**Flat cart-carrying robot for low carts**

**Who needs it and why**
- A warehouse operator that runs and repairs its own robots. Its older carts are too low for present robots, and people still push them.
- The robot drives under a cart, lifts it, carries it away and sets it down.

**What it must fit**
- Carts: underside 155 to 165 mm above the floor, 900 mm clear between the legs, code plate under each.
- Floor codes already laid in the halls.
- Existing docks: two contacts at the robot's rear, 60 mm above the floor, 40 mm apart, for 51.2 V batteries, charging at 58.4 V and 15 A.

**Targets**
- Payload 600 kg, its centre up to 150 mm ahead of or behind the middle.
- At least 10 mm clearance under the lowest cart; the highest cart lifted at least 25 mm, within 4 s.
- Turns on the spot within a 1,600 mm circle.
- At least 1.2 m/s loaded; stops within 1 m.
- Runs 6 hours between charges.
- Robot mass at most 170 kg.

**Where it works**
- Dry indoor halls shared with people; ISO 3691-4 applies.
- Floor joints, humps and hollows up to 4 mm; ramps up to 2.5 percent.

**Upkeep**
- One fitter with hand tools and a workshop hoist changes a drive wheel or a battery in 30 minutes.
- A stranded, loaded robot can be lowered and pushed away.
- Wearing parts come from trade catalogues.

**Volume and cost**
- 200 a year.
- At most €11,000 each to make, bought parts included; at most €5,000 for tools and patterns in all.

**Maker**
- A mid-sized builder of warehouse trucks with machining, sheet metal, welding, painting and assembly, and regular suppliers of castings, mouldings, extrusions, forgings, printed parts, gears, heat treatment, plating, rubber and electronics.

## Design

**1. What a 155 mm gap leaves**

Ten millimetres of clearance allow a height of 145 mm; I take 140. The floor plate's top is at 20 mm and the lowered deck's underside at 133, so the lift has 113 mm of height. For the highest cart the deck must reach 190 mm; a 60 mm stroke takes it to 200.

Load cases:
- I allow 150 kg for the robot, so 750 kg moves.
- With about 32 kg of deck, the lift carries 632 × 9.81 = 6.2 kN.
- The lifting points stand 200 mm ahead of and behind the middle. A load 150 mm off centre puts 350/400 of this on one pair: 5.4 kN, or 2.7 kN per arm.

**2. Lifting from lying flat**

- *Upright screw jacks* need stroke, nut and bearing above each other: 60 + 51 + 14 = 125 mm. They don't fit.
- *A scissor* folded to 10 degrees needs 6.2 / tan 10° = 35 kN, far above a 15.2 kN ball screw.
- *Chosen:* two cross shafts, each with lift arms and, at right angles to them, drive arms. All have a 60 mm radius and swing 30 degrees each way. The lift arms rise 60 mm while the drive arms move 60 mm lengthways, so the screw force stays within about 7 percent of the load: 6.6 kN at most.

One 20 × 5 screw pushes a crosshead between the rear drive arms, and two tie rods pull the front ones. The motor needs about 0.7 N·m, losses included, and gives 1.27. The coupling takes 12.5 N·m and the 10:1 gearbox 15, against about 6. A 30302 taper bearing takes the thrust. At 300 rpm the screw moves the nut at 25 mm/s.

Arms, links and rods are S355 plate; shafts and pins are hardened 42CrMo4 in dry bushes. The arms' keys work hard: 2.7 kN × 60 mm on a 12.5 mm radius is 13 kN, or 216 MPa on 3 × 20 mm of keyway.

**3. Keeping the driven wheels pressed down**

Turning on the spot calls for two driven wheels at mid-length, with castors at the ends. On a rigid frame a hollow would unload the driven wheels. Springs fail too: stopping 750 kg at 1.1 m/s² takes 0.83 kN, so about 2.1 kN must press on the wheels at a friction of 0.4. The empty robot weighs only 1.5 kN and would be lifted.

So each driven wheel shares a 20 mm steel rocker with a rear castor. The pivots carry 443/638 of a centred load and the wheels 255/450 of that: 39 percent, whatever the load. A 4 mm hump turns the rocker 0.7 degrees; its buffers touch at 1.15.

**4. A drive inside its wheel**

Motor and gearbox measure 220 mm together. Inboard of the rocker they would end 70 mm from the centre line and foul the tie rods at 74 to 87. The gearbox therefore sits in a hollow spindle inside the wheel, and the motor ends at 135. Two 6814 bearings under the tread carry the wheel load, so the gearbox carries torque only.

Each wheel needs 750 × 1.1 × 0.0675 / 2 = 28 N·m to stop. The gearbox is rated 44. The motor could give 54, so the drive's current limit holds it to 38; in braking the gearbox's own losses make that 38 / 0.94² = 43. A 2.5 percent ramp takes about 10 N·m, rolling resistance included, against 18 continuous. The drives reach 200 rpm on 135 mm wheels, 1.41 m/s; the safety controller allows 1.2.

**5. A frame 65 mm deep**

A cast frame's pattern would use up the tooling money. The frame is laser-cut S355: a 4 mm floor with 5 × 65 mm webs welded on. A load 150 mm ahead bends the two rails with an estimated 0.9 kN·m; 0.9 / 6,350 mm³, taken through an eye, is about 140 MPa, leaving out the floor. Oval eyes save mass and pass cables.

Welding distorts, so the seats for the lift and rocker blocks are milled 1 mm into their pads afterwards. Aluminium blocks stand there on dowels. Two 25 mm columns, 638 mm apart, make the deck follow the chassis in braking. The lowered deck rests on four posts with polyurethane pads; the screw has a solid stop 0.5 mm further on.

**6. Seeing, stopping, power and wires**

- Two 270-degree safety scanners on opposite corners see all round; four would cost twice as much. The shell is cut back for their beams.
- A bought safety controller alone decides on stops. It holds the robot to 1.2 m/s and picks the stopping ramp by speed: 1.1 m/s² from above 1 m/s, 0.85 from there down. The computer slows the robot to 1 m/s on slopes and 0.3 m/s at joints and humps, which its map marks. The lift runs only with both scanner fields clear, because the gap round the deck is open.
- Two 51.2 V, 10 Ah packs hold 1.02 kWh, or 171 W over 6 hours.
- The loom goes in with its plugs on, through 46 × 30 mm eyes with grommets and flat ducts under the drive motors. The lift motor swings, so its two cables are tied under a strut and reach it in a loose loop.

**7. How it is made**

- Frame, deck, rockers: laser-cut steel, welded, powder-coated.
- Shells: 1.5 mm DC01, folded or rolled, welded. Moulded shells would need tools beyond the budget.
- Arms, links, tie rods: laser-cut, reamed, zinc-plated.
- Shafts, pins, columns: turned, hardened, ground.
- Crosshead, screw housing: milled.
- Tyres: polyurethane cast on grooved aluminium cores.
- Bought: three identical servos, gearboxes, ball screw, bearings, castors, sensors, electronics.

**8. Assembly and service**

1. Weld, machine and coat the chassis; fit dowels, bushes, grommets and front castors.
2. Lay the loom; add the bumpers.
3. Build each rocker with wheel, motor and castor; lower it onto its dowels.
4. Screw down sensors, drives and boards.
5. Build the lift on a jig; lower it in; add strut, saddles and batteries.
6. Fit the shells, plug in their leads through the open well, then fit the board hoods.
7. Lower the deck into its guides; fit eight screws under plugs.

A wheel draws off sideways after its face disc, drive flange and retainer. Batteries lift straight out once the deck is off.

**9. Check against the brief**

- Payload 600 kg, 150 mm off centre: to be tested; lift screw (6.6 of 15.2 kN), keys (216 of 345 MPa) and rails (140 of 355 MPa) hold it statically by calculation; fatigue of keyways and welds must still be worked out.
- Clearance under carts: met, 15 mm against 10. Between legs: met, 806 mm wide in 900.
- Highest cart lifted: met, 35 mm before deflection, against 25. Time: met, about 2.5 s of 4.
- Turning circle: met, 1,396 mm over the bumpers, within 1,600.
- Speed: missed on slopes, taken at 1 m/s, and at joints and humps, at 0.3. Would you accept that? Elsewhere to be tested: the drives reach 1.41 m/s; the limit of 1.2, just the target, depends on the stops below.
- Stop within 1 m: to be tested. From 1.41 m/s a ramp of 1.5 m/s² would take 0.66 m, but with the load 150 mm ahead the tyres would need a friction of 0.53, and more under a tall load. At 0.4 they hold only 1.5 × 0.4 / 0.53 = 1.1 m/s², so the robot, loaded or empty, is limited to that ramp and 1.2 m/s: 1.2² / 2.2 = 0.65 m, leaving 0.29 s to react. Down a 2.5 percent slope gravity leaves only 0.85 m/s² of this, so there the robot keeps to that ramp and 1 m/s: 1² / 1.7 = 0.59 m, leaving 0.41 s; loaded stops must be tested there too. Neither ramp counts the load's height, which shifts weight onto the front castors. The tallest safe load has to be worked out for both, and they must be lowered if your carts' loads stand higher.
- 6 hours: to be tested; it depends on the share of loaded driving.
- Mass: adding up the pieces gives an estimated 148 kg. Under 170, to be weighed.
- Floors and ramps: missed for the clearance under the wheels' face discs; the rest is to be tested. The rockers follow 4 mm, but the frame stands on four supports, so a hump under one front castor takes load off the driven wheel behind it. What is left must be worked out; if it is too little for the stopping ramps, the front castors need a pivoted beam. The castors suit 5 mm steps at 0.3 m/s and slopes of 3 percent. The robot therefore slows to 0.3 m/s at joints and humps, short of the speed target. A 10 mm sill stops the front castors, and larger ones don't fit. Wheels and castors apart, the lowest points are four screw heads, 12.7 mm above the floor; the wheels' face discs clear it by 3.5, too little beside a 4 mm hump, so they must shrink from 128 mm, say to the core's 120.
- Docks: height and pitch met, 60 and 40 mm. The contacts lie 3.5 mm behind the skirt and 16.5 behind the bumper's front, so the dock's reach is to be tested. A diode keeps them dead. Its 30 A and the 20 A fuse suit charging at 15 A; whether the packs take 7.5 A each must be confirmed.
- Floor and cart codes: to be tested; there is one reader for each. The floor reader sits off the turning axis, so turns on the spot rely on wheel encoders, inertial sensor and scanners.
- ISO 3691-4: to be tested. The lower speed on slopes rests on the computer and its map; a risk assessment must settle whether the safety controller has to enforce it.
- 30-minute repairs: to be tested. The deck plate alone weighs 23 kg, hence the hoist.
- Stranded robot: missed for lowering; pushing away is to be tested. A key releases the wheel brakes, or the lift's, but once the cart stands on the floor only the deck's 32 kg turns the screw back. That is 314 N × 5 mm / 2π / 10 = 0.025 N·m at the motor, too little to count on, so the lift needs a hand drive that can be reached under a cart. A frame web and a guide post block the straight way to the screw's end, so room for this drive must still be shown. For flat packs, a hand charger that fits the dock contacts comes with the robots.
- Catalogue wearing parts: missed for the tyres, which are cast to order, and for the ball screw, whose ends are ground to drawing; met for bearings, bushes, seals and castors. Would you accept finished wheels and screws from the maker's stock?
- Cost and tooling: not costed; both must be worked out for 200 a year. Laser-cut frame and shells, one servo type and two scanners serve them.

The lift's hand drive isn't yet in the model that follows. It can't be released until this drive and smaller face discs are in, the tallest safe load and the costs are known, the sums and tests above are passed and you have agreed to the lower speeds and to spares from the maker's stock.

design.py (build123d, millimetres) builds the pieces and their assembly, and ends with product, the parts list, where each made piece names the folder of its shop programs. Its other words: bodies: what moves as one, the first standing still; joins: how the copies of a body hold; joints: a tree, each at 0 in the pose drawn; stops: copies that meet at the end of a range; loops: pins that close a linkage; couples: gears, screws, belts and cables; rolls: how it runs on the floor; cables: drawn only; order: each copy with the way it comes from, and how far; show: about six seconds of the product at work; along: threaded on before the wire is fixed; carries: the load of its use; yearly: how many are made in a year; spec: the ratings, loads, sizes and flows of such a product; drives: what moves each axis; tools: tool points with their payload. Part 1 of 4:

FILE: design.py
"""Ultra-low latent lifting mobile robot for 600 kg. x across, y along (the front at -y), z up."""

import math

from build123d import *


# ---------------------------------------------------------------- outer sizes
HALF_W, HALF_L, CORNER = 390, 612, 110
RIM_Z, LEDGE_Z, SKIRT_Z, BUMPER_Z = 133, 81, 15, 36
SKIN, BEND_R = 1.5, 1.5
UNDER_RIM = RIM_Z - SKIN
WELL_W, WELL_L, SHELL_GAP = 620, 1042, 18
ARCH_R, ARCH_Z, NOTCH_X, NOTCH_Y = 78, 72, 326, 50
BUMPER_Y, BUMPER_SLANT, BUMPER_OUT, BUMPER_GAP, BUMPER_TOE = 380, 4, 13, 10, 6  # its ends run in under the skirt, at this angle
RECESS = [(-17, -HALF_L), (245, -544), (319, -470), (HALF_W, -211)]  # the shell is cut back here for the scanner's beam
SCANNER_IN, POCKET_W, POCKET_L, POCKET_IN = 21, 84, 80, 14  # outward from the corner's centre
CAP_W, CAP_L, CAP_CROWN, CAP_Z, CAP_T = 68, 56, 7, 136.5, 4
SCANNER_W, SCANNER_Z, SCANNER_BASE, SCANNER_H = 62, 48, 38, 82
LIGHT_L, LIGHT_H, LIGHT_R, LIGHT_Z, LIGHT_SCREWS = 80, 17, 5, 107, 102
LENS_L, LENS_W, LENS_R, LENS_T, LENS_PROUD, LENS_POCKET = 114, 24, 4, 6, 0.5, (84, 18, 3)
STOP_W, STOP_H, STOP_DEEP, STOP_Z, STOP_X, STOP_Y, STOP_HOLE = 74, 52, 36, 93, -153, -146, 22.3
WINDOW_L, WINDOW_H, WINDOW_Z = 98, 28, 60
RANGER_X, RANGER_Z, RANGER_D = 253, 57, 18
SIDE_CAP_YS, SIDE_CAP_Z, SIDE_CAP_D, SIDE_CAP_T = (102, 347), 45, 28, 4
SIDE_CAP_NECK, SIDE_CAP_STUD, SIDE_CAP_SLOT, SPONGE_D, SPONGE_T = 10, 10, (15, 11), 26, 2  # the shells float on the caps' necks
SHELL_PLAY, SENSOR_GAP = 1.5, 2  # from a skirt to the posts, and to what looks through it
RESET_X, RELEASE_X = 215, 255  # reset button and brake release key in the rear skirt
SERVICE_Y, SERVICE_Z, SERVICE_L, SERVICE_H = -260, 48, 85, 38
TYPE_Y, TYPE_Z, TYPE_L, TYPE_H, TYPE_T = 434, 75, 51, 39, 0.5
SLOPE_X, SLOPE_Z, SLOPE_Y, SLOPE_W, SLOPE_WING = 335, 26, 230, 180, 29
SCREEN_L, SCREEN_H, SCREEN_UP = 110, 65, 53
AERIAL_X, AERIAL_Y, AERIAL_L, AERIAL_W, AERIAL_T = -35, -558, 160, 47, 2
RIM_NOTCH_Y, RIM_NOTCH_L, RIM_NOTCH_W, RIM_TAB_H = 207, 26, 6, 7
DECK_W, DECK_L, DECK_R, DECK_T, MAT_T, DECK_RIM = 600, 1024, 100, 5, 2, 8
DECK_HOLES, PLUG_D, GUIDE_Y, GUIDE_PLUG_D, PLUG_T, PLUG_GRIP = [(138, -183), (138, -59), (181, 63), (121, 183)], 34, 319, 46, 1.5, 0.8
HATCH_W, HATCH_L, HATCH_GAP = 96, 94, 7
HATCH_Y = (HATCH_L - DECK_L) / 2
PANE_Y, PANE_L, PANE_W, PANE_LAP, PANE_T = 398, 140, 88, 8, 3
WHEEL_D, TREAD_W, TREAD_T, DISC_D, DISC_T, DISC_PCD = 135, 52, 7.5, 128, 4, 88
AXLE_Z = WHEEL_D / 2

# ---------------------------------------------------------------- chassis
FLOOR_Z, FLOOR_T, WEB_T, WEB_H, PAD_T, BAND_T = 20, 4, 5, 65, 10, 3
WEB_TOP, RAIL_X, RAIL_END = FLOOR_Z + WEB_H, 122, 560
NOSE_Y, NOSE_W, FRONT_BEAM_Y, FRONT_BEAM_W, PIVOT_BEAM_W = -517, 510, -369, 660, 568
PIVOT_Y, RIB_Y, PIVOT_BEAM_Y, GUSSET_X = 195, 97, 269, 258  # each rocker's pivot lies between a short rib and the pivot beam
STRUT_X, STRUT_W, STRUT_T, STRUT_SEAT_T, STRUT_BOLTS = 178, 28, 8, 16, (131, 149, 167)  # the strut joins the short ribs over the lift
WAY_X, DUCT_W, DUCT_H, DUCT_T, DUCT_YS = 153, 40, 9, 1, (-290, 40)  # the loom runs through the beams here, and in a duct under each drive motor
EYE_L, EYE_H, EYE_X = 46, 30, 212  # oval openings in the webs; those that cables pass have a grommet, and take their plugs
RAIL_EYES, RAIL_CABLE_EYES, NOSE_EYES, FRONT_EYES = (-140, -80, 40), (-420, 315, 400, 480), (-215, -WAY_X, -70, 0, 70, 215), (-290, -220, -70, 0, 70, 220, 290)
TIE_X, TIE_W, TIE_T, TIE_LOOP = 40, 3.6, 1.2, 6.5  # the lift motor's cables are tied under the strut
LIP_IN, LIP_H, LIP_END, LIP_TAPER = 6, 14, 5, 25  # a lip under each shell's top, round the well
BAY_X, BAY_L = 280, 132  # the floor is notched for wheel and hub
SUMP_Y, SUMP_W, SUMP_L, SUMP_LAP, VIEW_W, VIEW_L = 147, 116, 70, 8, 72, 88  # its windows for the crosshead's swing and for the code reader's view
POST_W, POST_T, POST_H = 28, 8, 38
GUARD_X, GUARD_Y, GUARD_W, GUARD_H = 353, 73, 66, 111
CASTOR_H, CASTOR_D, CASTOR_TRAIL, CASTOR_PLATE, CASTOR_BOLTS, CASTOR_WELL, CASTOR_EYE = 85, 60, 20, (100, 80), (80, 60), 136, 56
FRONT_CASTOR, REAR_CASTOR = (205, (NOSE_Y + FRONT_BEAM_Y) / 2), (228, 450)
BLOCK_T, BLOCK_L, BLOCK_FOOT, BLOCK_BOLTS, BLOCK_DOWELS, DOWEL_D = 20, 124, 16, 80, 108, 6
PAD_SKIM, PAD_SEAT_R = 1, 7  # the blocks' seats are milled into the pads after welding
PAD_Z = FLOOR_Z + PAD_T - PAD_SKIM

# ---------------------------------------------------------------- rockers and wheels
ROCKER_X, ROCKER_T, PIVOT_Z, PIVOT_D, PIVOT_BORE = 300, 20, 54, 20, 23
HUB_D, HUB_BORE, HUB_PCD, ROCKER_WAIST, ROCKER_HEEL, ROCKER_TAIL = 94, 68, 80, 22, 394, 468
BUFFER_D, BUFFER_H, BUFFER_STUD, BUFFER_ARM, BUFFER_GAP = 30, 10, 9, 100, 2
ROCKER_SOLE = FLOOR_Z + PAD_T + BUFFER_H + BUFFER_GAP
ROCKER_SWING = 1.8  # a hump or hollow of 10 under the wheel; a load far aft is caught by the buffers and stands on the rear castors before the tail can ground
BUSH_FLANGE, PLAY, PRESS, SEAT, LEAD_IN = 1.5, 0.04, 0.03, 0.03, 0.5  # a seat is so much under what is pressed into it
ROCKER_SPAN = ROCKER_T + 2 * BUSH_FLANGE + 1 + BLOCK_T  # between the middles of its two blocks
ROCKER_FACE = ROCKER_X + ROCKER_T / 2
CORE_OUT, CORE_D = HALF_W - DISC_T, WHEEL_D - 2 * TREAD_T
CORE_IN = CORE_OUT - TREAD_W
TREAD_KEYS, TREAD_KEY_W, TREAD_KEY_H = (7, 17, 29, 39), 6, 1.5  # grooves round the core lock the tread
BEARING_BORE, BEARING_D, BEARING_W, BEARING_X = 70, 90, 10, 349  # 6814-2RS
SEAL_BORE, SEAL_W, CORE_NECK, BORE_GROOVE = 75, 8, 80, 93.5
SPINDLE_END, SPINDLE_FLANGE, SPIGOT, RETAINER_D, RETAINER_T = BEARING_X + 2 * BEARING_W, 18, 5, 76, 5
DRIVE_FLANGE_D, DRIVE_FLANGE_T, DRIVE_BOSS_D, DRIVE_BOSS_L = 100, 4, 26, 24
FRAME, MOTOR_L, MOTOR_PILOT, MOTOR_PCD, SHAFT_D, SHAFT_L, SHAFT_KEY = 60, 128, 50, 70, 14, 30, 5  # 60 mm servo flange
GEAR_PILOT, GEAR_PCD, GEAR_ADAPTER, WHEEL_GEAR_L, LIFT_GEAR_L = 40, 52, 24, 92, 71  # size 60 planetary gearbox
WHEEL_GEAR_X = 355
MOTOR_TORQUE, MOTOR_PEAK, MOTOR_RPM, WHEEL_RATIO, LIFT_RATIO = 1.27, 3.8, 3000, 15, 10

# ---------------------------------------------------------------- lift
STROKE, CRANK_R, CRANK_Z, LINK_L, LUG_Y = 60, 60, 104, 36, 200
SWING = math.degrees(math.asin(STROKE / 2 / CRANK_R))
REACH = CRANK_R * math.cos(math.radians(SWING))
LUG_OFF = (REACH + CRANK_R) / 2
CRANK_YS = (-LUG_Y - LUG_OFF, LUG_Y - LUG_OFF)
KNEE_YS, KNEE_Z = tuple(y - STROKE / 2 for y in CRANK_YS), CRANK_Z - REACH
ELBOW_Z = CRANK_Z - STROKE / 2
LINK_LEAN = math.degrees(math.asin((LUG_OFF - REACH) / LINK_L))
LUG_Z = ELBOW_Z + LINK_L * math.cos(math.radians(LINK_LEAN))
CROSS_D, CROSS_WAIST, CROSS_BORE, PIN_D, PIN_BORE = 25, 30, 28, 16, 18
ARM_T, ARM_HUB, ARM_EYE, LINK_T, LINK_EYE, ROD_T, ROD_W, SIDE_PLAY = 20, 40, 32, 6, 26, 12, 18, 0.5
DRIVE_ARM_X, SHAFT_BLOCK_X, LIFT_ARM_X = 64, 105, 146
ROD_X = DRIVE_ARM_X + (ARM_T + ROD_T) / 2 + SIDE_PLAY
SPACER_D, SPACER_L = 32, SHAFT_BLOCK_X - DRIVE_ARM_X - (ARM_T + BLOCK_T) / 2 - BUSH_FLANGE - 0.4
KEY_W, KEY_H, KEY_L, KEY_SEAT = 8, 7, 20, 4  # DIN 6885 B
HUB_KEYWAY = {12: 1.8, 14: 2.3, 25: 3.3}  # DIN 6885: its depth in a hub of this bore
PIN_GRIP, PIN_HEAD, PIN_TAIL = ARM_T + 2 * (SIDE_PLAY + LINK_T), 3, 3.5
CIRCLIPS = {16: (15.2, 1, 20), 20: (19, 1.2, 25), 25: (23.9, 1.2, 31)}  # DIN 471: groove, thickness, outside
SADDLE_T, SADDLE_L, SADDLE_W, LUG_W, SADDLE_SLOTS, SADDLE_SLOT = 8, 460, 44, 44, (-121, 0, 125), (80, 22)
LUG_EYE = 28  # the lowered lug stands clear of its lift arm
RIB_T, RIB_H, RIB_X, RIB_L, CROSS_RIB_YS = 10, 18, 208, 960, (-395, -286, 286, 470)
COLUMN_L, COLUMN_HEAD, COLUMN_PCD, COLUMN_PAD_D, COLUMN_PAD_T, COLUMN_SEAT = 110, 48, 35, 53, 6, 2
GUIDE_D, GUIDE_WALL, GUIDE_H, GUIDE_BUSH, GUIDE_COLLAR = 40, 7, 99, 40, 54
REST_X, REST_Y, REST_D, REST_PAD = 100, 345, 16, 3
SCREW_D, LEAD, JOURNAL_D, SCREW_TAIL_D = 20, 5, 15, 12
NUT_D, NUT_L, NUT_FLANGE, NUT_FLANGE_T, NUT_FLATS, NUT_PCD = 36, 51, 58, 10, 44, 47  # DIN 69051 form B
HEAD_W, HEAD_H, HEAD_T, TRUNNION_SEAT = 2 * (DRIVE_ARM_X - SIDE_PLAY) - ARM_T, 46, 30, 20
HOUSING_W, HOUSING_H, HOUSING_L, HOUSING_BOLTS, TRUNNION_Y, GEAR_PLATE_T = 88, 52, 88, (74, 38), 20, 10
HOUSING_Y = -5.5  # its rear face is the lift's solid stop: the nut's screw heads land on it just below the rests
TAPERS = {  # data sheet: outside, width, widths of cone and cup; rollers' diameter and number; angles of race and rollers; their apex, and from there to a roller
    "30302": (42, 14.25, 13, 11, 6.3, 12, 10.574, 8.666, -86.136, 94.576),  # takes the load's thrust
    "30202": (35, 11.75, 11, 10, 4.7, 14, 13.134, 11.067, -57.987, 65.118),
}
(THRUST_D, THRUST_W), (COUNTER_D, COUNTER_W) = (sizes[:2] for sizes in TAPERS.values())
THRUST_RIB, THRUST_RIB_D, SCREW_SEAL_W = 6, 29, 7
SHOULDER_Y = HOUSING_Y + HOUSING_L - SCREW_SEAL_W - 1
LOCKNUT_Y = SHOULDER_Y - THRUST_W - THRUST_RIB - COUNTER_W
NUT_Y = KNEE_YS[1] - HEAD_T / 2 - NUT_FLANGE_T
SCREW_END = NUT_Y + NUT_L + STROKE
LIFT_GEAR_Y = HOUSING_Y - GEAR_PLATE_T
TRUNNION_X = HOUSING_W / 2 + SIDE_PLAY + BLOCK_T / 2
STOP_WASHER_D, STOP_WASHER_T = 32, 8
PADS = {  # across each: its rows of blocks, and the web that it is welded to; then its length, and the corners cut off at that web
    "rocker": ((-ROCKER_SPAN / 2, ROCKER_SPAN / 2), ROCKER_X - GUSSET_X - WEB_T / 2, 2 * (PIVOT_BEAM_Y - PIVOT_Y) - WEB_T, 2),
    "shaft": ((0,), RAIL_X - SHAFT_BLOCK_X - WEB_T / 2, BLOCK_L, 2),
    "trunnion": ((0,), RAIL_X - TRUNNION_X - WEB_T / 2, BLOCK_L, 30),
}

# ---------------------------------------------------------------- electrics
BRACKET_T, EAR_T, EAR = 3, 3, 12
UNITS = {  # length with ears, width, height; each place on the floor as x, y, turn
    "battery": ((294, 122, 88), [(237, -215, 90), (-237, -215, 90)]),
    "drive": ((120, 76, 34), [(212, 172, 90), (-212, 172, 90), (222, 328, 0)]),
    "converter": ((110, 62, 30), [(-190, 556, 0)]),
    "computer": ((124, 76, 36), [(196, 562, 0)]),
    "contactor": ((70, 44, 58), [(-93, -476, 90)]),
    "fuse": ((76, 30, 28), [(0, -396, 0)]),
    "diode": ((70, 36, 22), [(-98, 524, 90)]),
    "chopper": ((124, 44, 36), [(-94, 420, 90)]),
    "safety": ((124, 48, 60), [(93, -445, 90)]),
    "junction": ((110, 32, 34), [(98, 412, 90)]),
    "reader": ((76, 44, 42), []),  # one hangs under the hatch, one stands under the deck's pane
    "limit": ((40, 18, 38), [(DRIVE_ARM_X, KNEE_YS[0] - 28, 0), (DRIVE_ARM_X - 10, KNEE_YS[0] + STROKE + 28, 0)]),
    "speaker": ((72, 48, 26), [(90, 552, 90)]),
}
BOARDS = {"control": ((130, 70), (0, 470, 0)), "power": ((112, 96), (-222, 324, 0))}
HOOD_H, HOOD_T, HOOD_LAP = 50, 1, 1
BOARD_T, BOARD_EDGE, STANDOFF_H, BOARD_HOLE, BOARD_R = 1.6, 5, 10, 3.2, 3
SOCKETS = {  # from the middle of each board
    "control": {"supply": (-46, 18), "lights": (-46, -12), "computer": (46, 22), "drives": (46, 8), "safety": (46, -6), "screen": (42, -20), "release": (20, 28)},
    "power": {"trunk": (0, 38), "left drive": (42, -24), "right drive": (42, -9), "lift drive": (42, 6), "chopper": (42, 21), "converter": (-42, 6), "charging": (-42, 21)},
    "light": {"in": (0, 0), "out": (13, 0)},
}
CAMERA_L, CAMERA_H, CAMERA_T, CAMERA_BOLTS, CAMERA_FOOT = 104, 32, 26, 70, 26
CONTACT_L, CONTACT_H, CONTACT_T, CONTACT_PITCH, CONTACT_SUNK, STUD_BOSS, STUD_BOSS_H = 34, 18, 4, 40, 1.5, (56, 20), 6
STUD_NUT, TAG_T, TAG_L, TAG_BARREL = 3.2, 0.8, 18, 4.9
RANGER_L, RANGER_BRACKET_Y = 44, -596
SERVICE_X, SERVICE_PITCH = 358, 38
HATCH_STAND, READER_STAND = (84, 80, RIM_Z - FLOOR_Z, 3), (92, 50, 58, 4)  # width, depth, height, thickness
STAND_FOOT, HATCH_FLANGE, CAP_FOOT_W, CAP_FOOT_L = 24, 17, 100, 34

SIDES = (1, -1)
ON = (Align.CENTER, Align.CENTER, Align.MIN)
UNDER = (Align.CENTER, Align.CENTER, Align.MAX)
FROM_CORNER = (Align.MIN, Align.MIN)
CLEAR = {3: 3.4, 4: 4.5, 5: 5.5, 6: 6.6, 8: 9}
PITCH = {3: 0.5, 4: 0.7, 5: 0.8, 6: 1, 8: 1.25}
SUNK = {d: round(2.24 * d, 2) for d in CLEAR}  # ISO 10642


# ---------------------------------------------------------------- places
def at(origin, z_dir=(0, 0, 1), x_dir=None):
    return Plane(origin, x_dir=x_dir or ((0, 1, 0) if abs(z_dir[0]) == 1 else (1, 0, 0)), z_dir=z_dir).location


def lengthwise(x, y=0, z=0, turn=0):
    """A plate that stands along the robot: its x is the robot's y, its y points up."""
    return at((x, y, z), (1, 0, 0)) * Rot(0, 0, turn)


def crosswise(x, y, z):
    """A plate that stands across the robot: its y points up."""
    return at((x, y, z), (0, -1, 0))


def on_floor(x, y, turn=0):
    return Location((x, y, FLOOR_Z), (0, 0, turn))


def hub(side, out=0):
    """On the drive axle, z outward."""
    return at((side * out, 0, AXLE_Z), (side, 0, 0))


def actuator(y):
    """On the ball screw's axis, z rearward and x up."""
    return at((0, y, KNEE_Z), (0, 1, 0), (0, 0, 1))


def ring(pcd, count, start=0, angles=None):
    return [(pcd / 2 * math.cos(math.radians(a)), pcd / 2 * math.sin(math.radians(a))) for a in angles or [start + 360 * k / count for k in range(count)]]


def grid(length, width=None):
    return [(i * length / 2, j * (width or 0) / 2) for i in SIDES for j in (SIDES if width else (0,))]


def spread(frames, points, z=0, flip=False):
    """The points of a hole pattern in each of the frames."""
    return [frame * Pos(x, y, z) * Rot(180 * flip, 0, 0) for frame in frames for x, y in points]


def ears(unit):
    length, width, _ = UNITS[unit][0]
    return grid(length - EAR, width - 2 * EAR if width > 50 else None)


def board_holes(board):
    return grid(*(size - 2 * BOARD_EDGE for size in BOARDS[board][0]))


def stand_holes(stand):
    return grid(stand[0] + STAND_FOOT + 4, stand[1] - 24)


def wall(a, b):
    """The middle of the recess wall from a to b, z outward and y up."""
    way = (Vector(b) - Vector(a)).normalized()
    return at((Vector(a) + Vector(b)) / 2 + Vector(0, 0, LIGHT_Z), (way.Y, -way.X, 0), tuple(way))


ENDS = [Rot(0, 0, 0), Rot(0, 0, 180)]
FRONT, REAR = ENDS
CORNER_AT = Location((HALF_W - CORNER, CORNER - HALF_L, 0), (0, 0, -45))  # x points out through the scanner's corner
CAPS = [end * CORNER_AT * Pos(SCANNER_IN, 0, FLOOR_Z) for end in ENDS]
CAP_HOLES = [(CAP_FOOT_L - 12, side * (CAP_FOOT_W / 2 - 8)) for side in SIDES]
SCANNER_BOLTS = grid(40)
WALLS = [wall(*RECESS[:2]), wall(*RECESS[2:])]
LIGHTS = [end * place for end in ENDS for place in WALLS]
STOP_FACES = [crosswise(STOP_X, -HALF_L, STOP_Z), lengthwise(HALF_W, STOP_Y, STOP_Z)]
STOPS = [end * face * Pos(0, 0, -STOP_DEEP) for end in ENDS for face in STOP_FACES]
SIDE_CAPS = [(side, end * y) for end in (-1, 1) for side in SIDES for y in SIDE_CAP_YS]
SLOPE_RISE = Vector(SLOPE_X - HALF_W + SKIN, 0, UNDER_RIM - SLOPE_Z)
SLOPE_AT = at((HALF_W - SKIN, SLOPE_Y, SLOPE_Z), (SLOPE_RISE.Z, 0, -SLOPE_RISE.X), (0, 1, 0))
WING_TIP = Vector(0, SLOPE_WING, SLOPE_RISE.Z)
SHAFT_BLOCKS = [(side * SHAFT_BLOCK_X, y) for y in CRANK_YS for side in SIDES]
TRUNNION_BLOCKS = [(side * TRUNNION_X, TRUNNION_Y) for side in SIDES]
ROCKER_BLOCKS = [(side * (ROCKER_X + k * ROCKER_SPAN / 2), PIVOT_Y) for side in SIDES for k in SIDES]
BLOCKS = [Location((x, y, PAD_Z), (0, 0, math.copysign(90, -x))) for x, y in ROCKER_BLOCKS + SHAFT_BLOCKS + TRUNNION_BLOCKS]
STRUT_HOLES = [(side * x, 0) for side in SIDES for x in STRUT_BOLTS]
CASTORS = [Pos(side * x, y, CASTOR_H) for x, y in (FRONT_CASTOR, REAR_CASTOR) for side in SIDES]
BUFFERS = [Pos(side * ROCKER_X, PIVOT_Y + k * BUFFER_ARM, FLOOR_Z + PAD_T) for side in SIDES for k in SIDES]
RESTS = [on_floor(x, y) for x, y in grid(2 * REST_X, 2 * REST_Y)]
GUIDES = [on_floor(0, k * GUIDE_Y) for k in SIDES]
CAMERA_BRACKETS = [end * on_floor(0, SKIN + SENSOR_GAP + CAMERA_T - HALF_L) for end in ENDS]
RANGER_BRACKETS = [on_floor(side * RANGER_X, RANGER_BRACKET_Y) for side in SIDES]
SERVICE_BRACKET = on_floor(SERVICE_X, SERVICE_Y, 90)
BRACKET_HOLES = {kind: [(x, CAMERA_FOOT - 9) for x, _ in grid(pitch)] for kind, pitch in (("camera", 80), ("ranger", 32), ("service", 92))}
HATCH_AT, READER_AT = on_floor(0, HATCH_Y), on_floor(0, PANE_Y)
UNIT_AT = {unit: [on_floor(*place) for place in places] for unit, (_, places) in UNITS.items()}
BOARD_AT = {board: on_floor(*place) for board, (_, place) in BOARDS.items()}
READERS = [Location((0, HATCH_Y, RIM_Z), (180, 0, 90)), READER_AT * Pos(0, 0, READER_STAND[2])]
UNIT_SCREWS = [place for unit in UNITS for place in spread(UNIT_AT[unit], ears(unit), EAR_T)]
CAP_SCREWS = spread(CAPS, CAP_HOLES, CAP_T)
HATCH_SCREWS = spread([HATCH_AT], stand_holes(HATCH_STAND), HATCH_STAND[3])
BRACKET_SCREWS = [*spread(CAMERA_BRACKETS, BRACKET_HOLES["camera"], BRACKET_T), *spread(RANGER_BRACKETS, BRACKET_HOLES["ranger"], BRACKET_T),
                  *spread([SERVICE_BRACKET], BRACKET_HOLES["service"], BRACKET_T), *spread([READER_AT], stand_holes(READER_STAND), READER_STAND[3])]
STANDOFFS = [place for board in BOARDS for place in spread([BOARD_AT[board]], board_holes(board))]
FLOOR_TAPS = {3: STANDOFFS, 4: UNIT_SCREWS + CAP_SCREWS + BRACKET_SCREWS + HATCH_SCREWS}
FLOOR_HOLES = {CLEAR[6]: RESTS, 10: spread(BLOCKS, grid(BLOCK_BOLTS)) + BUFFERS, 8: spread(BLOCKS, grid(BLOCK_DOWELS)), CROSS_BORE: GUIDES}  # taps, reamers and the lowered columns run out through these
SADDLE_SCREWS = [(side * x, y) for side in SIDES for x, y in DECK_HOLES]
COLUMN_SCREWS = [(x, y + k * GUIDE_Y) for k in SIDES for x, y in ring(COLUMN_PCD, 3, 90)]
NUT_HOLES = ring(NUT_PCD, 6, angles=(45, 90, 135, 225, 270, 315))
CRANKS = [(side, y) for y in CRANK_YS for side in SIDES]
LINKS = [lengthwise(side * LIFT_ARM_X, y + REACH, ELBOW_Z, 90 - LINK_LEAN) for side, y in CRANKS]


# ---------------------------------------------------------------- sketches that several pieces share
def bent(points, thickness, radius, plane=Plane.XY):
    """The section of a strip that is bent along this middle line."""
    with BuildSketch(plane) as section:
        with BuildLine():
            FilletPolyline(*points, radius=radius + thickness / 2)
        trace(line_width=thickness)
    return section.sketch


def turned(*points):
    """Half the section of a round piece, as radius and height."""
    with BuildSketch(Plane.XZ) as section:
        Polygon(*points, align=None)
    return section.sketch


def belted(first, second, length):
    """Two eyes of these diameters and the straight flanks between them."""
    lean = math.asin((first - second) / 2 / length)
    s, c = math.sin(lean), math.cos(lean)
    with BuildSketch() as outline:
        Polygon((first / 2 * s, -first / 2 * c), (length + second / 2 * s, -second / 2 * c), (length + second / 2 * s, second / 2 * c), (first / 2 * s, first / 2 * c), align=None)
        Circle(first / 2)
        with Locations((length, 0)):
            Circle(second / 2)
    return outline.sketch


def rims(part, *bores):
    """The edges of its bores of these diameters."""
    return [edge for edge in part.edges().filter_by(GeomType.CIRCLE) if edge.is_closed and any(abs(2 * edge.radius - d) < 0.01 for d in bores)]


def end_path(inset, start, toe=0):
    """Round one end of the robot, inset from its outside; the sides run inward by toe degrees."""
    x, y = HALF_W - CORNER + (CORNER - inset) * math.tan(math.radians(45 + toe / 2)), inset - HALF_L
    tip = x + (start + y) * math.tan(math.radians(toe))
    return [(tip, -start), (x, y), (-x, y), (-tip, -start)]


def recess_path(inset):
    """The recess wall's line, moved inward."""
    ways = [(Vector(b) - Vector(a)).normalized() for a, b in zip(RECESS, RECESS[1:])]
    normals = [Vector(-way.Y, way.X) for way in ways]
    mitres = [normals[0], *((a + b) / (1 + a.dot(b)) for a, b in zip(normals, normals[1:])), normals[-1]]
    starts = [ways[0] * 0.5, Vector(), Vector(), ways[-1] * -0.5]
    return [tuple(Vector(p) + m * inset + s)[:2] for p, m, s in zip(RECESS, mitres, starts)]


def deck_outline():
    with BuildSketch() as outline:
        RectangleRounded(DECK_W, DECK_L, DECK_R)
        with Locations((0, -DECK_L / 2)):
            RectangleRounded(HATCH_W + 2 * HATCH_GAP, 2 * (HATCH_L + HATCH_GAP), HATCH_GAP, mode=Mode.SUBTRACT)
        fillet([v for v in outline.vertices().group_by(Axis.Y)[0] if abs(v.X) < HATCH_W], 12)
        with Locations((0, PANE_Y)):
            RectangleRounded(PANE_L, PANE_W, 3, mode=Mode.SUBTRACT)
    return outline.sketch


def plate(length, width, thickness, radius, holes=(), d=0):
    with BuildPart() as part:
        with BuildSketch():
            RectangleRounded(length, width, radius)
            if holes:
                with Locations(*holes):
                    Circle(d / 2, mode=Mode.SUBTRACT)
        extrude(amount=thickness)
    return part.part


def sleeve(bore, outside, length, edge=0):
    with BuildPart() as part:
        Cylinder(outside / 2, length, align=ON)
        if bore:
            Hole(bore / 2)
        if edge:
            chamfer(part.edges().filter_by(GeomType.CIRCLE), edge)
    return part.part


# ---------------------------------------------------------------- shells: welded sheet, ground flush
def shell_top(screen):
    with BuildPart() as top:
        with BuildSketch():
            RectangleRounded(2 * HALF_W, 2 * HALF_L, CORNER)
            with Locations((0, -SHELL_GAP / 2)):
                Rectangle(2 * HALF_W, 2 * HALF_L, align=(Align.CENTER, Align.MAX), mode=Mode.INTERSECT)
            RectangleRounded(WELL_W, WELL_L, CORNER, mode=Mode.SUBTRACT)
            with Locations(*grid(2 * HALF_W)):
                Rectangle(2 * (HALF_W - NOTCH_X), 2 * NOTCH_Y, mode=Mode.SUBTRACT)
            Polygon(*RECESS[::-1], (HALF_W, -HALF_L), align=None, mode=Mode.SUBTRACT)
            with Locations((AERIAL_X, AERIAL_Y)):
                RectangleRounded(AERIAL_L - 20, AERIAL_W - 16, 4, mode=Mode.SUBTRACT)  # radio window
            if screen:
                near, far = SLOPE_W / 2 - SLOPE_Y, -SLOPE_W / 2 - SLOPE_Y
                Polygon((-HALF_W, far - SLOPE_WING), (SKIN - HALF_W, far - SLOPE_WING), (-SLOPE_X, far), (-SLOPE_X, near), (SKIN - HALF_W, near + SLOPE_WING), (-HALF_W, near + SLOPE_WING), align=None, mode=Mode.SUBTRACT)
                with Locations((-WELL_W / 2, -RIM_NOTCH_Y)):
                    Rectangle(2 * RIM_NOTCH_W, RIM_NOTCH_L, mode=Mode.SUBTRACT)
        extrude(amount=SKIN)
    return top.part


def make_front_top():
    return shell_top(screen=False)


def make_rear_top():
    return shell_top(screen=True)


def skirt(front):
    section = bent(end_path(SKIN / 2, NOTCH_Y - 5), SKIN, CORNER - SKIN, Plane.XY.offset(SKIRT_Z))
    with BuildPart() as band:
        extrude(section, UNDER_RIM - SKIRT_Z, dir=(0, 0, 1))
        with BuildSketch(Plane.YZ):  # wheel arches, and the step over the bumper
            with Locations((0, ARCH_Z)):
                Circle(ARCH_R)
                Rectangle(2 * ARCH_R, ARCH_Z, align=(Align.CENTER, Align.MAX))
            Polygon((-HALF_L - 1, SKIRT_Z), (BUMPER_SLANT - BUMPER_Y, SKIRT_Z), (-BUMPER_Y, BUMPER_Z), (-HALF_L - 1, BUMPER_Z), align=None)
            with Locations(*[(-y, SIDE_CAP_Z) for y in SIDE_CAP_YS]):
                SlotOverall(*SIDE_CAP_SLOT)
        extrude(amount=HALF_W, both=True, mode=Mode.SUBTRACT)
        with Locations((RECESS[0][0], RECESS[-1][1], LEDGE_Z - SKIN)):
            Box(2 * HALF_W, HALF_L, RIM_Z, align=(Align.MIN, Align.MAX, Align.MIN), mode=Mode.SUBTRACT)
        with BuildSketch(Plane.XZ.offset(HALF_L)):
            with Locations((STOP_X, STOP_Z)):
                Rectangle(STOP_W, STOP_H)
            with Locations((0, WINDOW_Z)):
                SlotOverall(WINDOW_L, WINDOW_H)  # at the rear for the charging contacts
            if front:
                with Locations(*[(side * RANGER_X, RANGER_Z) for side in SIDES]):
                    Circle(RANGER_D / 2)
            else:
                with Locations((-RESET_X, STOP_Z), (-RELEASE_X, STOP_Z)):
                    Circle(STOP_HOLE / 2)
        extrude(amount=-SKIN, mode=Mode.SUBTRACT)
        with BuildSketch(Plane.YZ.offset(HALF_W)):
            with Locations((STOP_Y, STOP_Z)):
                Rectangle(STOP_W, STOP_H)
            if front:
                with Locations((SERVICE_Y, SERVICE_Z)):
                    RectangleRounded(SERVICE_L - 4, SERVICE_H - 4, 1.5)
        extrude(amount=-SKIN, mode=Mode.SUBTRACT)
        if not front:
            with BuildSketch(Plane.YZ.offset(-HALF_W)):
                with Locations((-SLOPE_Y, 0)):
                    Polygon((-SLOPE_W / 2, SLOPE_Z), (SLOPE_W / 2, SLOPE_Z), (SLOPE_W / 2 + SLOPE_WING, UNDER_RIM), (-SLOPE_W / 2 - SLOPE_WING, UNDER_RIM), align=None)
            extrude(amount=SKIN, mode=Mode.SUBTRACT)
    return band.part


def make_front_skirt():
    return skirt(front=True)


def make_rear_skirt():
    return skirt(front=False)


def make_ledge():
    inner = recess_path(SKIN)
    with BuildPart() as ledge:
        with BuildSketch():
            RectangleRounded(2 * HALF_W, 2 * HALF_L, CORNER)
            Polygon(*inner[::-1], (inner[0][0], -HALF_L - 1), (HALF_W + 1, -HALF_L - 1), (HALF_W + 1, inner[-1][1]), align=None, mode=Mode.INTERSECT)
            with Locations(CORNER_AT * Pos(POCKET_IN + POCKET_L / 2, 0)):
                RectangleRounded(POCKET_L, POCKET_W, 3, mode=Mode.SUBTRACT)
        extrude(amount=SKIN)
    return ledge.part


def make_recess_wall():
    section = bent(recess_path(SKIN / 2), SKIN, BEND_R, Plane.XY.offset(LEDGE_Z))
    with BuildPart() as strip:
        extrude(section, UNDER_RIM - LEDGE_Z, dir=(0, 0, 1))
        with BuildSketch(*[Plane(place) for place in WALLS]):
            RectangleRounded(LIGHT_L + 0.6, LIGHT_H + 0.6, LIGHT_R + 0.3)
            with Locations(*grid(LIGHT_SCREWS)):
                Circle(CLEAR[3] / 2)
        extrude(amount=2 * SKIN, both=True, mode=Mode.SUBTRACT)
    return strip.part


def make_stop_well():
    depth = STOP_DEEP - SKIN
    sections = [bent([(-size / 2 - SKIN / 2, depth), (-size / 2 - SKIN / 2, -SKIN / 2), (size / 2 + SKIN / 2, -SKIN / 2), (size / 2 + SKIN / 2, depth)], SKIN, BEND_R, plane)
                for size, plane in ((STOP_W, Plane.XZ), (STOP_H, Plane.YZ))]
    with BuildPart() as tray:
        extrude(sections[0], STOP_H / 2 - BEND_R, both=True)
        extrude(sections[1], STOP_W / 2 - BEND_R, both=True)
        Hole(STOP_HOLE / 2)
    return tray.part


def make_screen_slope():
    with BuildPart() as slope:
        with BuildSketch():
            Rectangle(SLOPE_W, SLOPE_RISE.length, align=(Align.CENTER, Align.MIN))
            with Locations((0, SCREEN_UP)):
                Rectangle(SCREEN_L + 1, SCREEN_H + 1, mode=Mode.SUBTRACT)
        extrude(amount=-SKIN)
    return slope.part


def make_screen_wing():
    along = WING_TIP.dot(SLOPE_RISE.normalized())
    with BuildPart() as wing:
        with BuildSketch():
            Polygon((0, 0), (SLOPE_RISE.length, 0), (along, math.sqrt(WING_TIP.length ** 2 - along ** 2)), align=None)
        extrude(amount=SKIN)
    return wing.part


def wing_at(side):
    normal = SLOPE_RISE.cross(Vector(0, side * WING_TIP.Y, WING_TIP.Z)).normalized()
    return at((HALF_W - SKIN, SLOPE_Y + side * SLOPE_W / 2, SLOPE_Z), tuple(normal), tuple(SLOPE_RISE)) * Pos(0, 0, -SKIN * (normal.X > 0))


def make_rim_tab():
    return plate(NOTCH_X - WELL_W / 2, RIM_TAB_H, SKIN, 0.5)


def make_well_lip():
    out, start = LIP_IN + BAND_T / 2, SHELL_GAP / 2 + SKIN
    x, y = WELL_W / 2 + out, -WELL_L / 2 - out
    section = bent([(x, -start), (x, y), (-x, y), (-x, -start)], BAND_T, CORNER + LIP_IN)
    with BuildPart() as lip:
        extrude(section, LIP_H, dir=(0, 0, -1))
        with BuildSketch(Plane.YZ):  # clear of the hubs
            Polygon((-start, -LIP_END), (-start - LIP_TAPER, -LIP_H), (-start, -LIP_H), align=None)
        extrude(amount=HALF_W, both=True, mode=Mode.SUBTRACT)
    return lip.part


def make_side_cap():
    """Its rim is knurled. Its neck seats on the post, and its head holds the skirt against a sponge washer."""
    r, relief, seat = SIDE_CAP_D / 2, 2.3, -SKIN - SHELL_PLAY
    tip = seat - SIDE_CAP_STUD
    section = turned((0, SIDE_CAP_T), (0, tip), (relief, tip), (3, tip + 0.7), (3, seat - 2), (relief, seat - 2), (relief, seat), (SIDE_CAP_NECK / 2 - LEAD_IN, seat), (SIDE_CAP_NECK / 2, seat + LEAD_IN),
                     (SIDE_CAP_NECK / 2, 0), (r, 0), (r, SIDE_CAP_T - 0.8), (r - 0.8, SIDE_CAP_T))
    with BuildPart() as cap:
        revolve(section, Axis.Z)
    return cap.part


def make_aerial_cover():
    return plate(AERIAL_L, AERIAL_W, AERIAL_T, 5)


def make_type_plate():
    return plate(TYPE_L, TYPE_H, TYPE_T, 1)


def make_service_cover():
    edge, spigot, span, depth, root = SERVICE_H / 2 - 2.3, 0.6, 36, 8, 1.2
    with BuildPart() as cover:
        with BuildSketch():
            RectangleRounded(SERVICE_L, SERVICE_H, 1.5)
            with Locations(*[(0, side * SERVICE_H / 2) for side in SIDES]):
                Rectangle(14, 3, mode=Mode.SUBTRACT)  # prising notches
        extrude(amount=1.2)
        with BuildSketch():  # locates it in the opening
            RectangleRounded(SERVICE_L - 4.6, 2 * edge, 2)
        extrude(amount=-spigot)
        with BuildSketch():  # two spring bars, free between their ends
            with Locations(*[(0, side * (edge - 1)) for side in SIDES]):
                Rectangle(span + 12, 2)
        extrude(amount=-depth)
        with Locations((0, 0, -spigot)):
            Box(span, SERVICE_H, root - spigot, align=UNDER, mode=Mode.SUBTRACT)
        with BuildSketch(Plane.YZ):  # their barbs, whose backs slope at 35 degrees so that a pull frees them
            Polygon((edge, -root), (edge, 0.5 - depth), (edge + 0.8, -2.8), (edge + 0.8, -root - 0.8 / math.tan(math.radians(35))), align=None)
            mirror(about=Plane.YZ)
        extrude(amount=4, both=True)
    return cover.part


def make_light_lens():
    with BuildPart() as lens:
        with BuildSketch():
            RectangleRounded(LENS_L, LENS_W, LENS_R)
        extrude(amount=-LENS_T)
        with BuildSketch():
            RectangleRounded(LIGHT_L, LIGHT_H, LIGHT_R)
        extrude(amount=SKIN + LENS_PROUD)
        with BuildSketch(Plane.XY.offset(-LENS_T)):  # room for the diodes
            RectangleRounded(*LENS_POCKET[:2], LENS_R)
        extrude(amount=LENS_POCKET[2], mode=Mode.SUBTRACT)
        with Locations(*grid(LIGHT_SCREWS)):
            Hole(CLEAR[3] / 2)
    return lens.part


def make_scanner_cap():
    height, mid = CAP_Z - FLOOR_Z, CAP_T / 2
    section = bent([(12, mid), (mid, mid), (mid, height - mid), (CAP_L, height - mid)], CAP_T, CAP_T, Plane.XZ)
    with BuildPart() as cap:
        extrude(section, CAP_W / 2, both=True)
        with BuildSketch(Plane.XY.offset(height)):
            with BuildLine():
                ThreePointArc((CAP_L, -CAP_W / 2), (CAP_L + CAP_CROWN, 0), (CAP_L, CAP_W / 2))
                Line((CAP_L, CAP_W / 2), (CAP_L, -CAP_W / 2))
            make_face()
        extrude(amount=-CAP_T)
        with BuildSketch():  # foot
            with Locations((10, 0)):
                RectangleRounded(CAP_FOOT_L - 10, CAP_FOOT_W, 4, align=(Align.MIN, Align.CENTER))
            with Locations(*CAP_HOLES):
                Circle(CLEAR[4] / 2, mode=Mode.SUBTRACT)
        extrude(amount=CAP_T)
        with Locations(*spread([lengthwise(0, 0, SCANNER_Z + SCANNER_BASE / 2 - FLOOR_Z)], SCANNER_BOLTS)):
            Hole(CLEAR[4] / 2)
    return cap.part


# ---------------------------------------------------------------- deck
def make_deck_plate():
    outline = deck_outline()
    with BuildPart() as deck:
        extrude(outline, DECK_T, dir=(0, 0, 1))
        for d, points in ((6, SADDLE_SCREWS), (5, COLUMN_SCREWS)):  # under the plugs
            with Locations(*[(x, y, DECK_T) for x, y in points]):
                CounterSinkHole(CLEAR[d] / 2, SUNK[d] / 2, counter_sink_angle=90)
    return deck.part


def make_column_pad():
    """Under the deck. Both seats are bored in one set-up after welding, so the columns stand square and at the posts' pitch."""
    with BuildPart() as seat:
        Cylinder(COLUMN_PAD_D / 2, COLUMN_PAD_T, align=UNDER)
        with Locations((0, 0, -COLUMN_PAD_T)):
            Hole(COLUMN_HEAD / 2, COLUMN_SEAT)
        chamfer(min(rims(seat, COLUMN_HEAD), key=lambda edge: edge.arc_center.Z), LEAD_IN)
        with Locations(*ring(COLUMN_PCD, 3, 90)):
            Hole(CLEAR[5] / 2)
    return seat.part


def make_deck_mat():
    outline = deck_outline()
    with BuildPart() as mat:
        extrude(outline, MAT_T, dir=(0, 0, 1))
        with Locations(*SADDLE_SCREWS):
            Hole(PLUG_D / 2)
        with Locations((0, GUIDE_Y), (0, -GUIDE_Y)):
            Hole(GUIDE_PLUG_D / 2)
    return mat.part


def make_deck_plug():
    """The rubber mat grips it; it is prised out to reach the screw."""
    return sleeve(0, PLUG_D + PLUG_GRIP, PLUG_T)


def make_guide_plug():
    return sleeve(0, GUIDE_PLUG_D + PLUG_GRIP, PLUG_T)


def make_deck_pane():
    return plate(PANE_L + 2 * PANE_LAP, PANE_W + 2 * PANE_LAP, PANE_T, 5)


def make_deck_rim():
    x, y = (DECK_W - BAND_T) / 2, (DECK_L - BAND_T) / 2
    section = bent([(HATCH_W / 2 + 20, -y), (x, -y), (x, y), (0.2, y)], BAND_T, DECK_R - BAND_T)
    with BuildPart() as rim:
        extrude(section, DECK_RIM / 2, both=True)
    return rim.part


def make_long_rib():
    with BuildPart() as rib:
        with BuildSketch():
            Polygon((-RIB_L / 2, 0), (-RIB_L / 2, -6), (60 - RIB_L / 2, -RIB_H), (RIB_L / 2 - 10, -RIB_H), (RIB_L / 2, -6), (RIB_L / 2, 0), align=None)
        extrude(amount=RIB_T / 2, both=True)
    return rib.part


def make_cross_rib():
    with BuildPart() as rib:
        Box(2 * RIB_X - RIB_T, RIB_H, WEB_T, align=(Align.CENTER, Align.MAX, Align.CENTER))
    return rib.part


def make_saddle_guide():
    """A saddle leans aft on its links; this slope brings it under its screw holes as the deck comes down."""
    start, end = SADDLE_L / 2 + 0.3, CROSS_RIB_YS[2] - WEB_T / 2
    with BuildPart() as guide:
        with BuildSketch():
            Polygon((start, 0), (start, -4), (start + 9, -RIB_H), (end, -RIB_H), (end, 0), align=None)
        extrude(amount=WEB_T / 2, both=True)
    return guide.part


def make_hatch():
    return plate(HATCH_W, HATCH_L, DECK_T, 2, [(y, x) for x, y in ears("reader")], 4)


def make_hatch_mat():
    return plate(HATCH_W, HATCH_L, MAT_T, 2)


def stand(size, taps=(), whole=True):
    """A hat section on the floor, or one of its legs."""
    width, depth, height, t = size
    leg, foot, top = (width - t) / 2, width / 2 + STAND_FOOT, height - t / 2
    start = [(-foot, t / 2), (-leg, t / 2), (-leg, top)] if whole else [(leg - HATCH_FLANGE, top)]
    section = bent([*start, (leg, top), (leg, t / 2), (foot, t / 2)], t, t, Plane.XZ)
    with BuildPart() as hat:
        extrude(section, depth / 2, both=True)
        with Locations(*stand_holes(size)):
            Hole(CLEAR[4] / 2)
        if taps:
            with Locations(*taps):
                Hole(2)
    return hat.part


def make_hatch_leg():
    return stand(HATCH_STAND, whole=False)


def make_reader_stand():
    return stand(READER_STAND, ears("reader"))


# ---------------------------------------------------------------- chassis weldment
def make_floor():
    with BuildPart() as floor:
        with BuildSketch():
            with BuildLine():
                end = FilletPolyline(*end_path(BAND_T, BUMPER_Y, BUMPER_TOE), radius=CORNER - BAND_T)
                Line(end @ 1, end @ 0)
            make_face()
            mirror(about=Plane.XZ)
            Rectangle(2 * (HALF_W - BAND_T), 2 * BUMPER_Y)
            with Locations(*grid(2 * HALF_W)):
                RectangleRounded(2 * (HALF_W - BAY_X), BAY_L, 8, mode=Mode.SUBTRACT)
            with Locations(*[tuple(place.position)[:2] for place in CASTORS]):
                Circle(CASTOR_WELL / 2, mode=Mode.SUBTRACT)
            with Locations((0, SUMP_Y)):
                RectangleRounded(SUMP_W, SUMP_L, 8, mode=Mode.SUBTRACT)
            with Locations((0, HATCH_Y)):
                RectangleRounded(VIEW_W, VIEW_L, 8, mode=Mode.SUBTRACT)
            with Locations(UNITS["speaker"][1][0][:2]):
                with GridLocations(0, 10, 1, 4):
                    SlotOverall(30, 5, mode=Mode.SUBTRACT)
            for d, places in {**FLOOR_TAPS, **FLOOR_HOLES}.items():
                with Locations(*[tuple(place.position)[:2] for place in places]):
                    Circle(d / 2, mode=Mode.SUBTRACT)
        extrude(amount=-FLOOR_T)
    return floor.part


def make_sump():
    """It closes the window under the crosshead."""
    return plate(SUMP_W + 2 * SUMP_LAP, SUMP_L + 2 * SUMP_LAP, SKIN, 8 + SUMP_LAP)


def make_rail():
    start = NOSE_Y + WEB_T / 2
    with BuildPart() as rail:
        with BuildSketch():
            Polygon((start, 0), (RAIL_END, 0), (RAIL_END, 20), (RAIL_END - 50, WEB_H), (start, WEB_H), align=None)
            with Locations((FRONT_BEAM_Y, WEB_H), (PIVOT_BEAM_Y, WEB_H)):  # halved into the beams
                Rectangle(WEB_T + 0.3, WEB_H, mode=Mode.SUBTRACT)
            with Locations(*[(y, WEB_H / 2) for y in RAIL_EYES + RAIL_CABLE_EYES]):
                SlotOverall(EYE_L, EYE_H, mode=Mode.SUBTRACT)
        extrude(amount=WEB_T / 2, both=True)
    return rail.part


def web(length, eyes, halved=False):
    with BuildPart() as beam:
        with BuildSketch():
            Rectangle(length, WEB_H, align=(Align.CENTER, Align.MIN))
            if halved:
                with Locations(*grid(2 * RAIL_X)):
                    Rectangle(WEB_T + 0.3, WEB_H + 0.4, mode=Mode.SUBTRACT)
            with Locations(*[(x, WEB_H / 2) for x in eyes]):
                SlotOverall(EYE_L, EYE_H, mode=Mode.SUBTRACT)
        extrude(amount=WEB_T / 2, both=True)
    return beam.part


def make_nose_beam():
    return web(NOSE_W, (WAY_X, *NOSE_EYES))


def make_front_beam():
    return web(FRONT_BEAM_W, (-WAY_X, WAY_X, *FRONT_EYES), halved=True)


def make_pivot_beam():
    return web(PIVOT_BEAM_W, (-EYE_X, -WAY_X, WAY_X, EYE_X), halved=True)


SHORT_RIB_L = (PIVOT_BEAM_W - WEB_T) / 2 - RAIL_X
SHORT_RIB_X = (PIVOT_BEAM_W - SHORT_RIB_L) / 2


def make_short_rib():
    return web(SHORT_RIB_L, (WAY_X - SHORT_RIB_X, EYE_X - SHORT_RIB_X))


def make_gusset():
    return web(PIVOT_BEAM_Y - RIB_Y - WEB_T, (-40, 40))


SEAT_L = STRUT_X - RAIL_X + WEB_T / 2
SEAT_X = STRUT_X - SEAT_L / 2


def make_strut_seat():
    with BuildPart() as seat:
        with BuildSketch():
            RectangleRounded(SEAT_L, STRUT_W, 3)
        extrude(amount=STRUT_SEAT_T)
        with Locations(*[(x - SEAT_X, 0, STRUT_SEAT_T) for x in STRUT_BOLTS]):
            Hole(4, 12)
    return seat.part


def make_strut():
    with BuildPart() as strut:
        with BuildSketch():
            RectangleRounded(2 * STRUT_X, STRUT_W, 4)
            with Locations(*STRUT_HOLES):
                Circle(CLEAR[8] / 2, mode=Mode.SUBTRACT)
            with Locations(*grid(2 * TIE_X)):
                with Locations(*grid(TIE_LOOP + 6)):
                    RectangleRounded(6, 8, 2, mode=Mode.SUBTRACT)
        extrude(amount=STRUT_T)
    return strut.part


def make_bumper_rail():
    section = bent(end_path(BAND_T / 2, BUMPER_Y + BUMPER_GAP, BUMPER_TOE), BAND_T, CORNER - BAND_T)
    with BuildPart() as band:
        extrude(section, BUMPER_Z - SKIRT_Z, dir=(0, 0, 1))
        with Locations(*[crosswise(x, -HALF_L, 11) for x, _ in grid(160)]):  # the bumper's lead and plug pass here
            Hole(5, 2 * BAND_T)
    return band.part

def make_cap_post():
    with BuildPart() as post:
        with BuildSketch() as outline:
            Rectangle(POST_W, POST_H, align=(Align.CENTER, Align.MIN))
            fillet(outline.vertices().group_by(Axis.Y)[-1], 8)
            with Locations((0, SIDE_CAP_Z - FLOOR_Z)):
                Circle(3, mode=Mode.SUBTRACT)
        extrude(amount=POST_T / 2, both=True)
    return post.part


def make_wheel_guard():
    return plate(GUARD_W, GUARD_H, BAND_T, 2)


def pad_seat(kind):
    """Length, width, corner radius and middle of the milled seat, which is open at the pad's free side."""
    rows = PADS[kind][0]
    near, far = min(rows) - BLOCK_T / 2 - PAD_SEAT_R - 1, max(rows) + BLOCK_T / 2 + 1
    return BLOCK_L + 2 * PAD_SEAT_R, far - near, PAD_SEAT_R, 0, (near + far) / 2


def pad(kind):
    """x runs along the robot and y toward the web; z = 0 is the seat."""
    (rows, web_y, length, corner), seat_size = PADS[kind], pad_seat(kind)
    back = 2 if kind == "trunnion" else 0  # clear of the swinging housing
    with BuildPart() as seat:
        with BuildSketch(Plane.XY.offset(PAD_SKIM)) as outline:
            with Locations((0, web_y)):
                Rectangle(length, web_y - min(rows) + BLOCK_T / 2 - back, align=(Align.CENTER, Align.MAX))
            chamfer(outline.vertices().group_by(Axis.Y)[-1], corner)
            if kind == "rocker":  # a tongue for each buffer, along the ends of rib and beam
                RectangleRounded(2 * BUFFER_ARM + BUFFER_D + 2, 2 * ROCKER_X - PIVOT_BEAM_W, 8)
                with Locations(*grid(2 * BUFFER_ARM)):
                    Circle(4, mode=Mode.SUBTRACT)
            if kind == "trunnion":
                with Locations((0, (web_y + BLOCK_T / 2) / 2)):
                    RectangleRounded(length - 2 * corner - 4, web_y - BLOCK_T / 2 - 22, 8, mode=Mode.SUBTRACT)
            for d, pitch in ((8, BLOCK_BOLTS), (DOWEL_D, BLOCK_DOWELS)):
                with Locations(*[(x, y) for x, _ in grid(pitch) for y in rows]):
                    Circle(d / 2, mode=Mode.SUBTRACT)
        extrude(amount=-PAD_T)
        with BuildSketch():
            with Locations(seat_size[3:]):
                RectangleRounded(*seat_size[:3])
        extrude(amount=PAD_SKIM, mode=Mode.SUBTRACT)
    return seat.part


def make_rocker_pad():
    return pad("rocker")


def make_shaft_pad():
    return pad("shaft")


def make_trunnion_pad():
    return pad("trunnion")


def make_guide_bridge():
    """It ties a guide post's upper end to both rails and to the beam ahead of it."""
    front = PIVOT_BEAM_Y - GUIDE_Y - WEB_T / 2
    with BuildPart() as bridge:
        with BuildSketch():
            with Locations((0, front)):
                RectangleRounded(2 * RAIL_X + WEB_T, 44, 3, align=(Align.CENTER, Align.MIN))
            Circle(GUIDE_COLLAR / 2)
            Circle(GUIDE_D / 2 + 0.05, mode=Mode.SUBTRACT)
            with Locations(*[(side * REST_X, GUIDE_Y - REST_Y) for side in SIDES]):
                Circle(REST_D / 2 + 1, mode=Mode.SUBTRACT)
        extrude(amount=WEB_T)
    return bridge.part


def castor_seat(width, front, back, radius):
    with BuildPart() as seat:
        with BuildSketch() as outline:
            with Locations((0, (back - front) / 2)):
                Rectangle(width, front + back)
            fillet(outline.vertices().group_by(Axis.Y)[-1], radius)
            Circle(CASTOR_EYE / 2, mode=Mode.SUBTRACT)
            with Locations(*grid(*CASTOR_BOLTS)):
                Circle(4, mode=Mode.SUBTRACT)
        extrude(amount=PAD_T)
    return seat.part


def make_castor_bridge():
    half = (FRONT_BEAM_Y - NOSE_Y + WEB_T) / 2
    return castor_seat(CASTOR_PLATE[0] + 4, half, half, 4)


def bracket(width, height, kind, holes, window=None):
    """An angle on the floor; its upright's outer face is y = 0."""
    mid = BRACKET_T / 2
    section = bent([(CAMERA_FOOT, mid), (mid, mid), (mid, height)], BRACKET_T, BRACKET_T, Plane.YZ)
    with BuildPart() as angle:
        extrude(section, width / 2, both=True)
        with Locations(*BRACKET_HOLES[kind]):
            Hole(CLEAR[4] / 2)
        for x, z, d in holes:
            with Locations(crosswise(x, 0, z - FLOOR_Z)):
                Hole(d / 2)
        if window:
            with BuildSketch(Plane(crosswise(0, 0, WINDOW_Z - FLOOR_Z))):
                SlotOverall(*window)
            extrude(amount=-BRACKET_T, mode=Mode.SUBTRACT)
    return angle.part


def make_camera_bracket():
    return bracket(CAMERA_L, WINDOW_Z + 16 - FLOOR_Z, "camera", [(x, WINDOW_Z, CLEAR[4]) for x, _ in grid(CAMERA_BOLTS)], [size + 1 for size in STUD_BOSS])


def make_ranger_bracket():
    return bracket(44, RANGER_Z + 16 - FLOOR_Z, "ranger", [(0, RANGER_Z, RANGER_D + 0.5)])


def make_service_bracket():
    return bracket(106, SERVICE_Z + 19 - FLOOR_Z, "service", [(x, SERVICE_Z, STOP_HOLE) for x, _ in grid(SERVICE_PITCH)])


def make_charging_block():
    with BuildPart() as block:
        Box(CAMERA_L, CAMERA_H, CAMERA_T - CONTACT_T + CONTACT_SUNK, align=ON)
        with BuildSketch(Plane.XY.offset(CAMERA_T - CONTACT_T)):  # the contacts can't turn in these pockets
            with Locations(*grid(CONTACT_PITCH)):
                RectangleRounded(CONTACT_L + 0.6, CONTACT_H + 0.6, 4)
        extrude(amount=CONTACT_SUNK, mode=Mode.SUBTRACT)
        with BuildSketch():  # locates it, and keeps the contacts' studs and nuts off the bracket
            SlotOverall(*STUD_BOSS)
        extrude(amount=-STUD_BOSS_H)
        with Locations(*grid(CAMERA_BOLTS)):
            Hole(2)
        with Locations(*grid(CONTACT_PITCH)):
            Hole(CLEAR[4] / 2)
    return block.part


def make_charging_contact():
    with BuildPart() as contact:
        with BuildSketch():
            RectangleRounded(CONTACT_L, CONTACT_H, 4)
        extrude(amount=CONTACT_T)
        with Locations((0, 0, CONTACT_T)):
            CounterSinkHole(CLEAR[4] / 2, SUNK[4] / 2, counter_sink_angle=90)
    return contact.part


def board(length, width, holes):
    return plate(length, width, BOARD_T, BOARD_R, holes, BOARD_HOLE)


def make_light_board():
    return board(LENS_L, LENS_W, grid(LIGHT_SCREWS))


def make_control_board():
    return board(*BOARDS["control"][0], board_holes("control"))


def make_power_board():
    return board(*BOARDS["power"][0], board_holes("power"))


def hood(board, turns):
    """A roof over the board; z = 0 is its underside. It has a wall wherever a turn brings its +y."""
    length, width = (size + 2 * HOOD_LAP for size in BOARDS[board][0])
    mid, drop, walls = HOOD_T / 2, STANDOFF_H + BOARD_T + HOOD_H - 1, []
    for turn in turns:
        along, out = (width, length / 2) if turn % 180 else (length, width / 2)
        walls.append((Rot(0, 0, turn) * bent([(out - 5, mid), (out + 3 * mid, mid), (out + 3 * mid, -drop)], HOOD_T, HOOD_T, Plane.YZ), along / 2 - HOOD_T))
    with BuildPart() as roof:
        Box(length, width, HOOD_T, align=ON)
        for section, half in walls:
            extrude(section, half, both=True)
        with Locations(*board_holes(board)):
            Hole(CLEAR[3] / 2)
    return roof.part


def make_control_hood():
    return hood("control", (0, 180))


def make_power_hood():
    """Its walls face the castor and the rocker; the pivot beam closes its front."""
    return hood("power", (0, 90))


# ---------------------------------------------------------------- rockers and wheels
def pivot_block(height, bore, crown):
    """The bore at the origin, the sole at y = -height."""
    top = BLOCK_FOOT - height
    with BuildPart() as block:
        with BuildSketch() as outline:
            Polygon((-BLOCK_L / 2, -height), (BLOCK_L / 2, -height), (BLOCK_L / 2, top), (crown / 2, top), (crown / 2, crown / 2), (-crown / 2, crown / 2), (-crown / 2, top), (-BLOCK_L / 2, top), align=None)
            fillet(outline.vertices().group_by(Axis.Y)[-1], crown / 2 - 2)
            fillet([v for v in outline.vertices() if abs(v.Y - top) < 0.01 and abs(v.X) < crown], 7)
            Circle(bore / 2, mode=Mode.SUBTRACT)
        extrude(amount=BLOCK_T / 2, both=True)
        chamfer(rims(block, bore), LEAD_IN)
        with Locations(*[at((x, top, 0), (0, 1, 0)) for x, _ in grid(BLOCK_BOLTS)]):
            Hole(CLEAR[8] / 2)
        with Locations(*[at((x, -height, 0), (0, -1, 0)) for x, _ in grid(BLOCK_DOWELS)]):
            CounterSinkHole((DOWEL_D + 0.1) / 2, DOWEL_D / 2 + 1, counter_sink_angle=90)
    return block.part


def make_rocker_block():
    return pivot_block(PIVOT_Z - PAD_Z, PIVOT_D, 38)


def make_shaft_block():
    return pivot_block(CRANK_Z - PAD_Z, CROSS_BORE, 44)


def make_trunnion_block():
    return pivot_block(KNEE_Z - PAD_Z, PIN_BORE, 38)
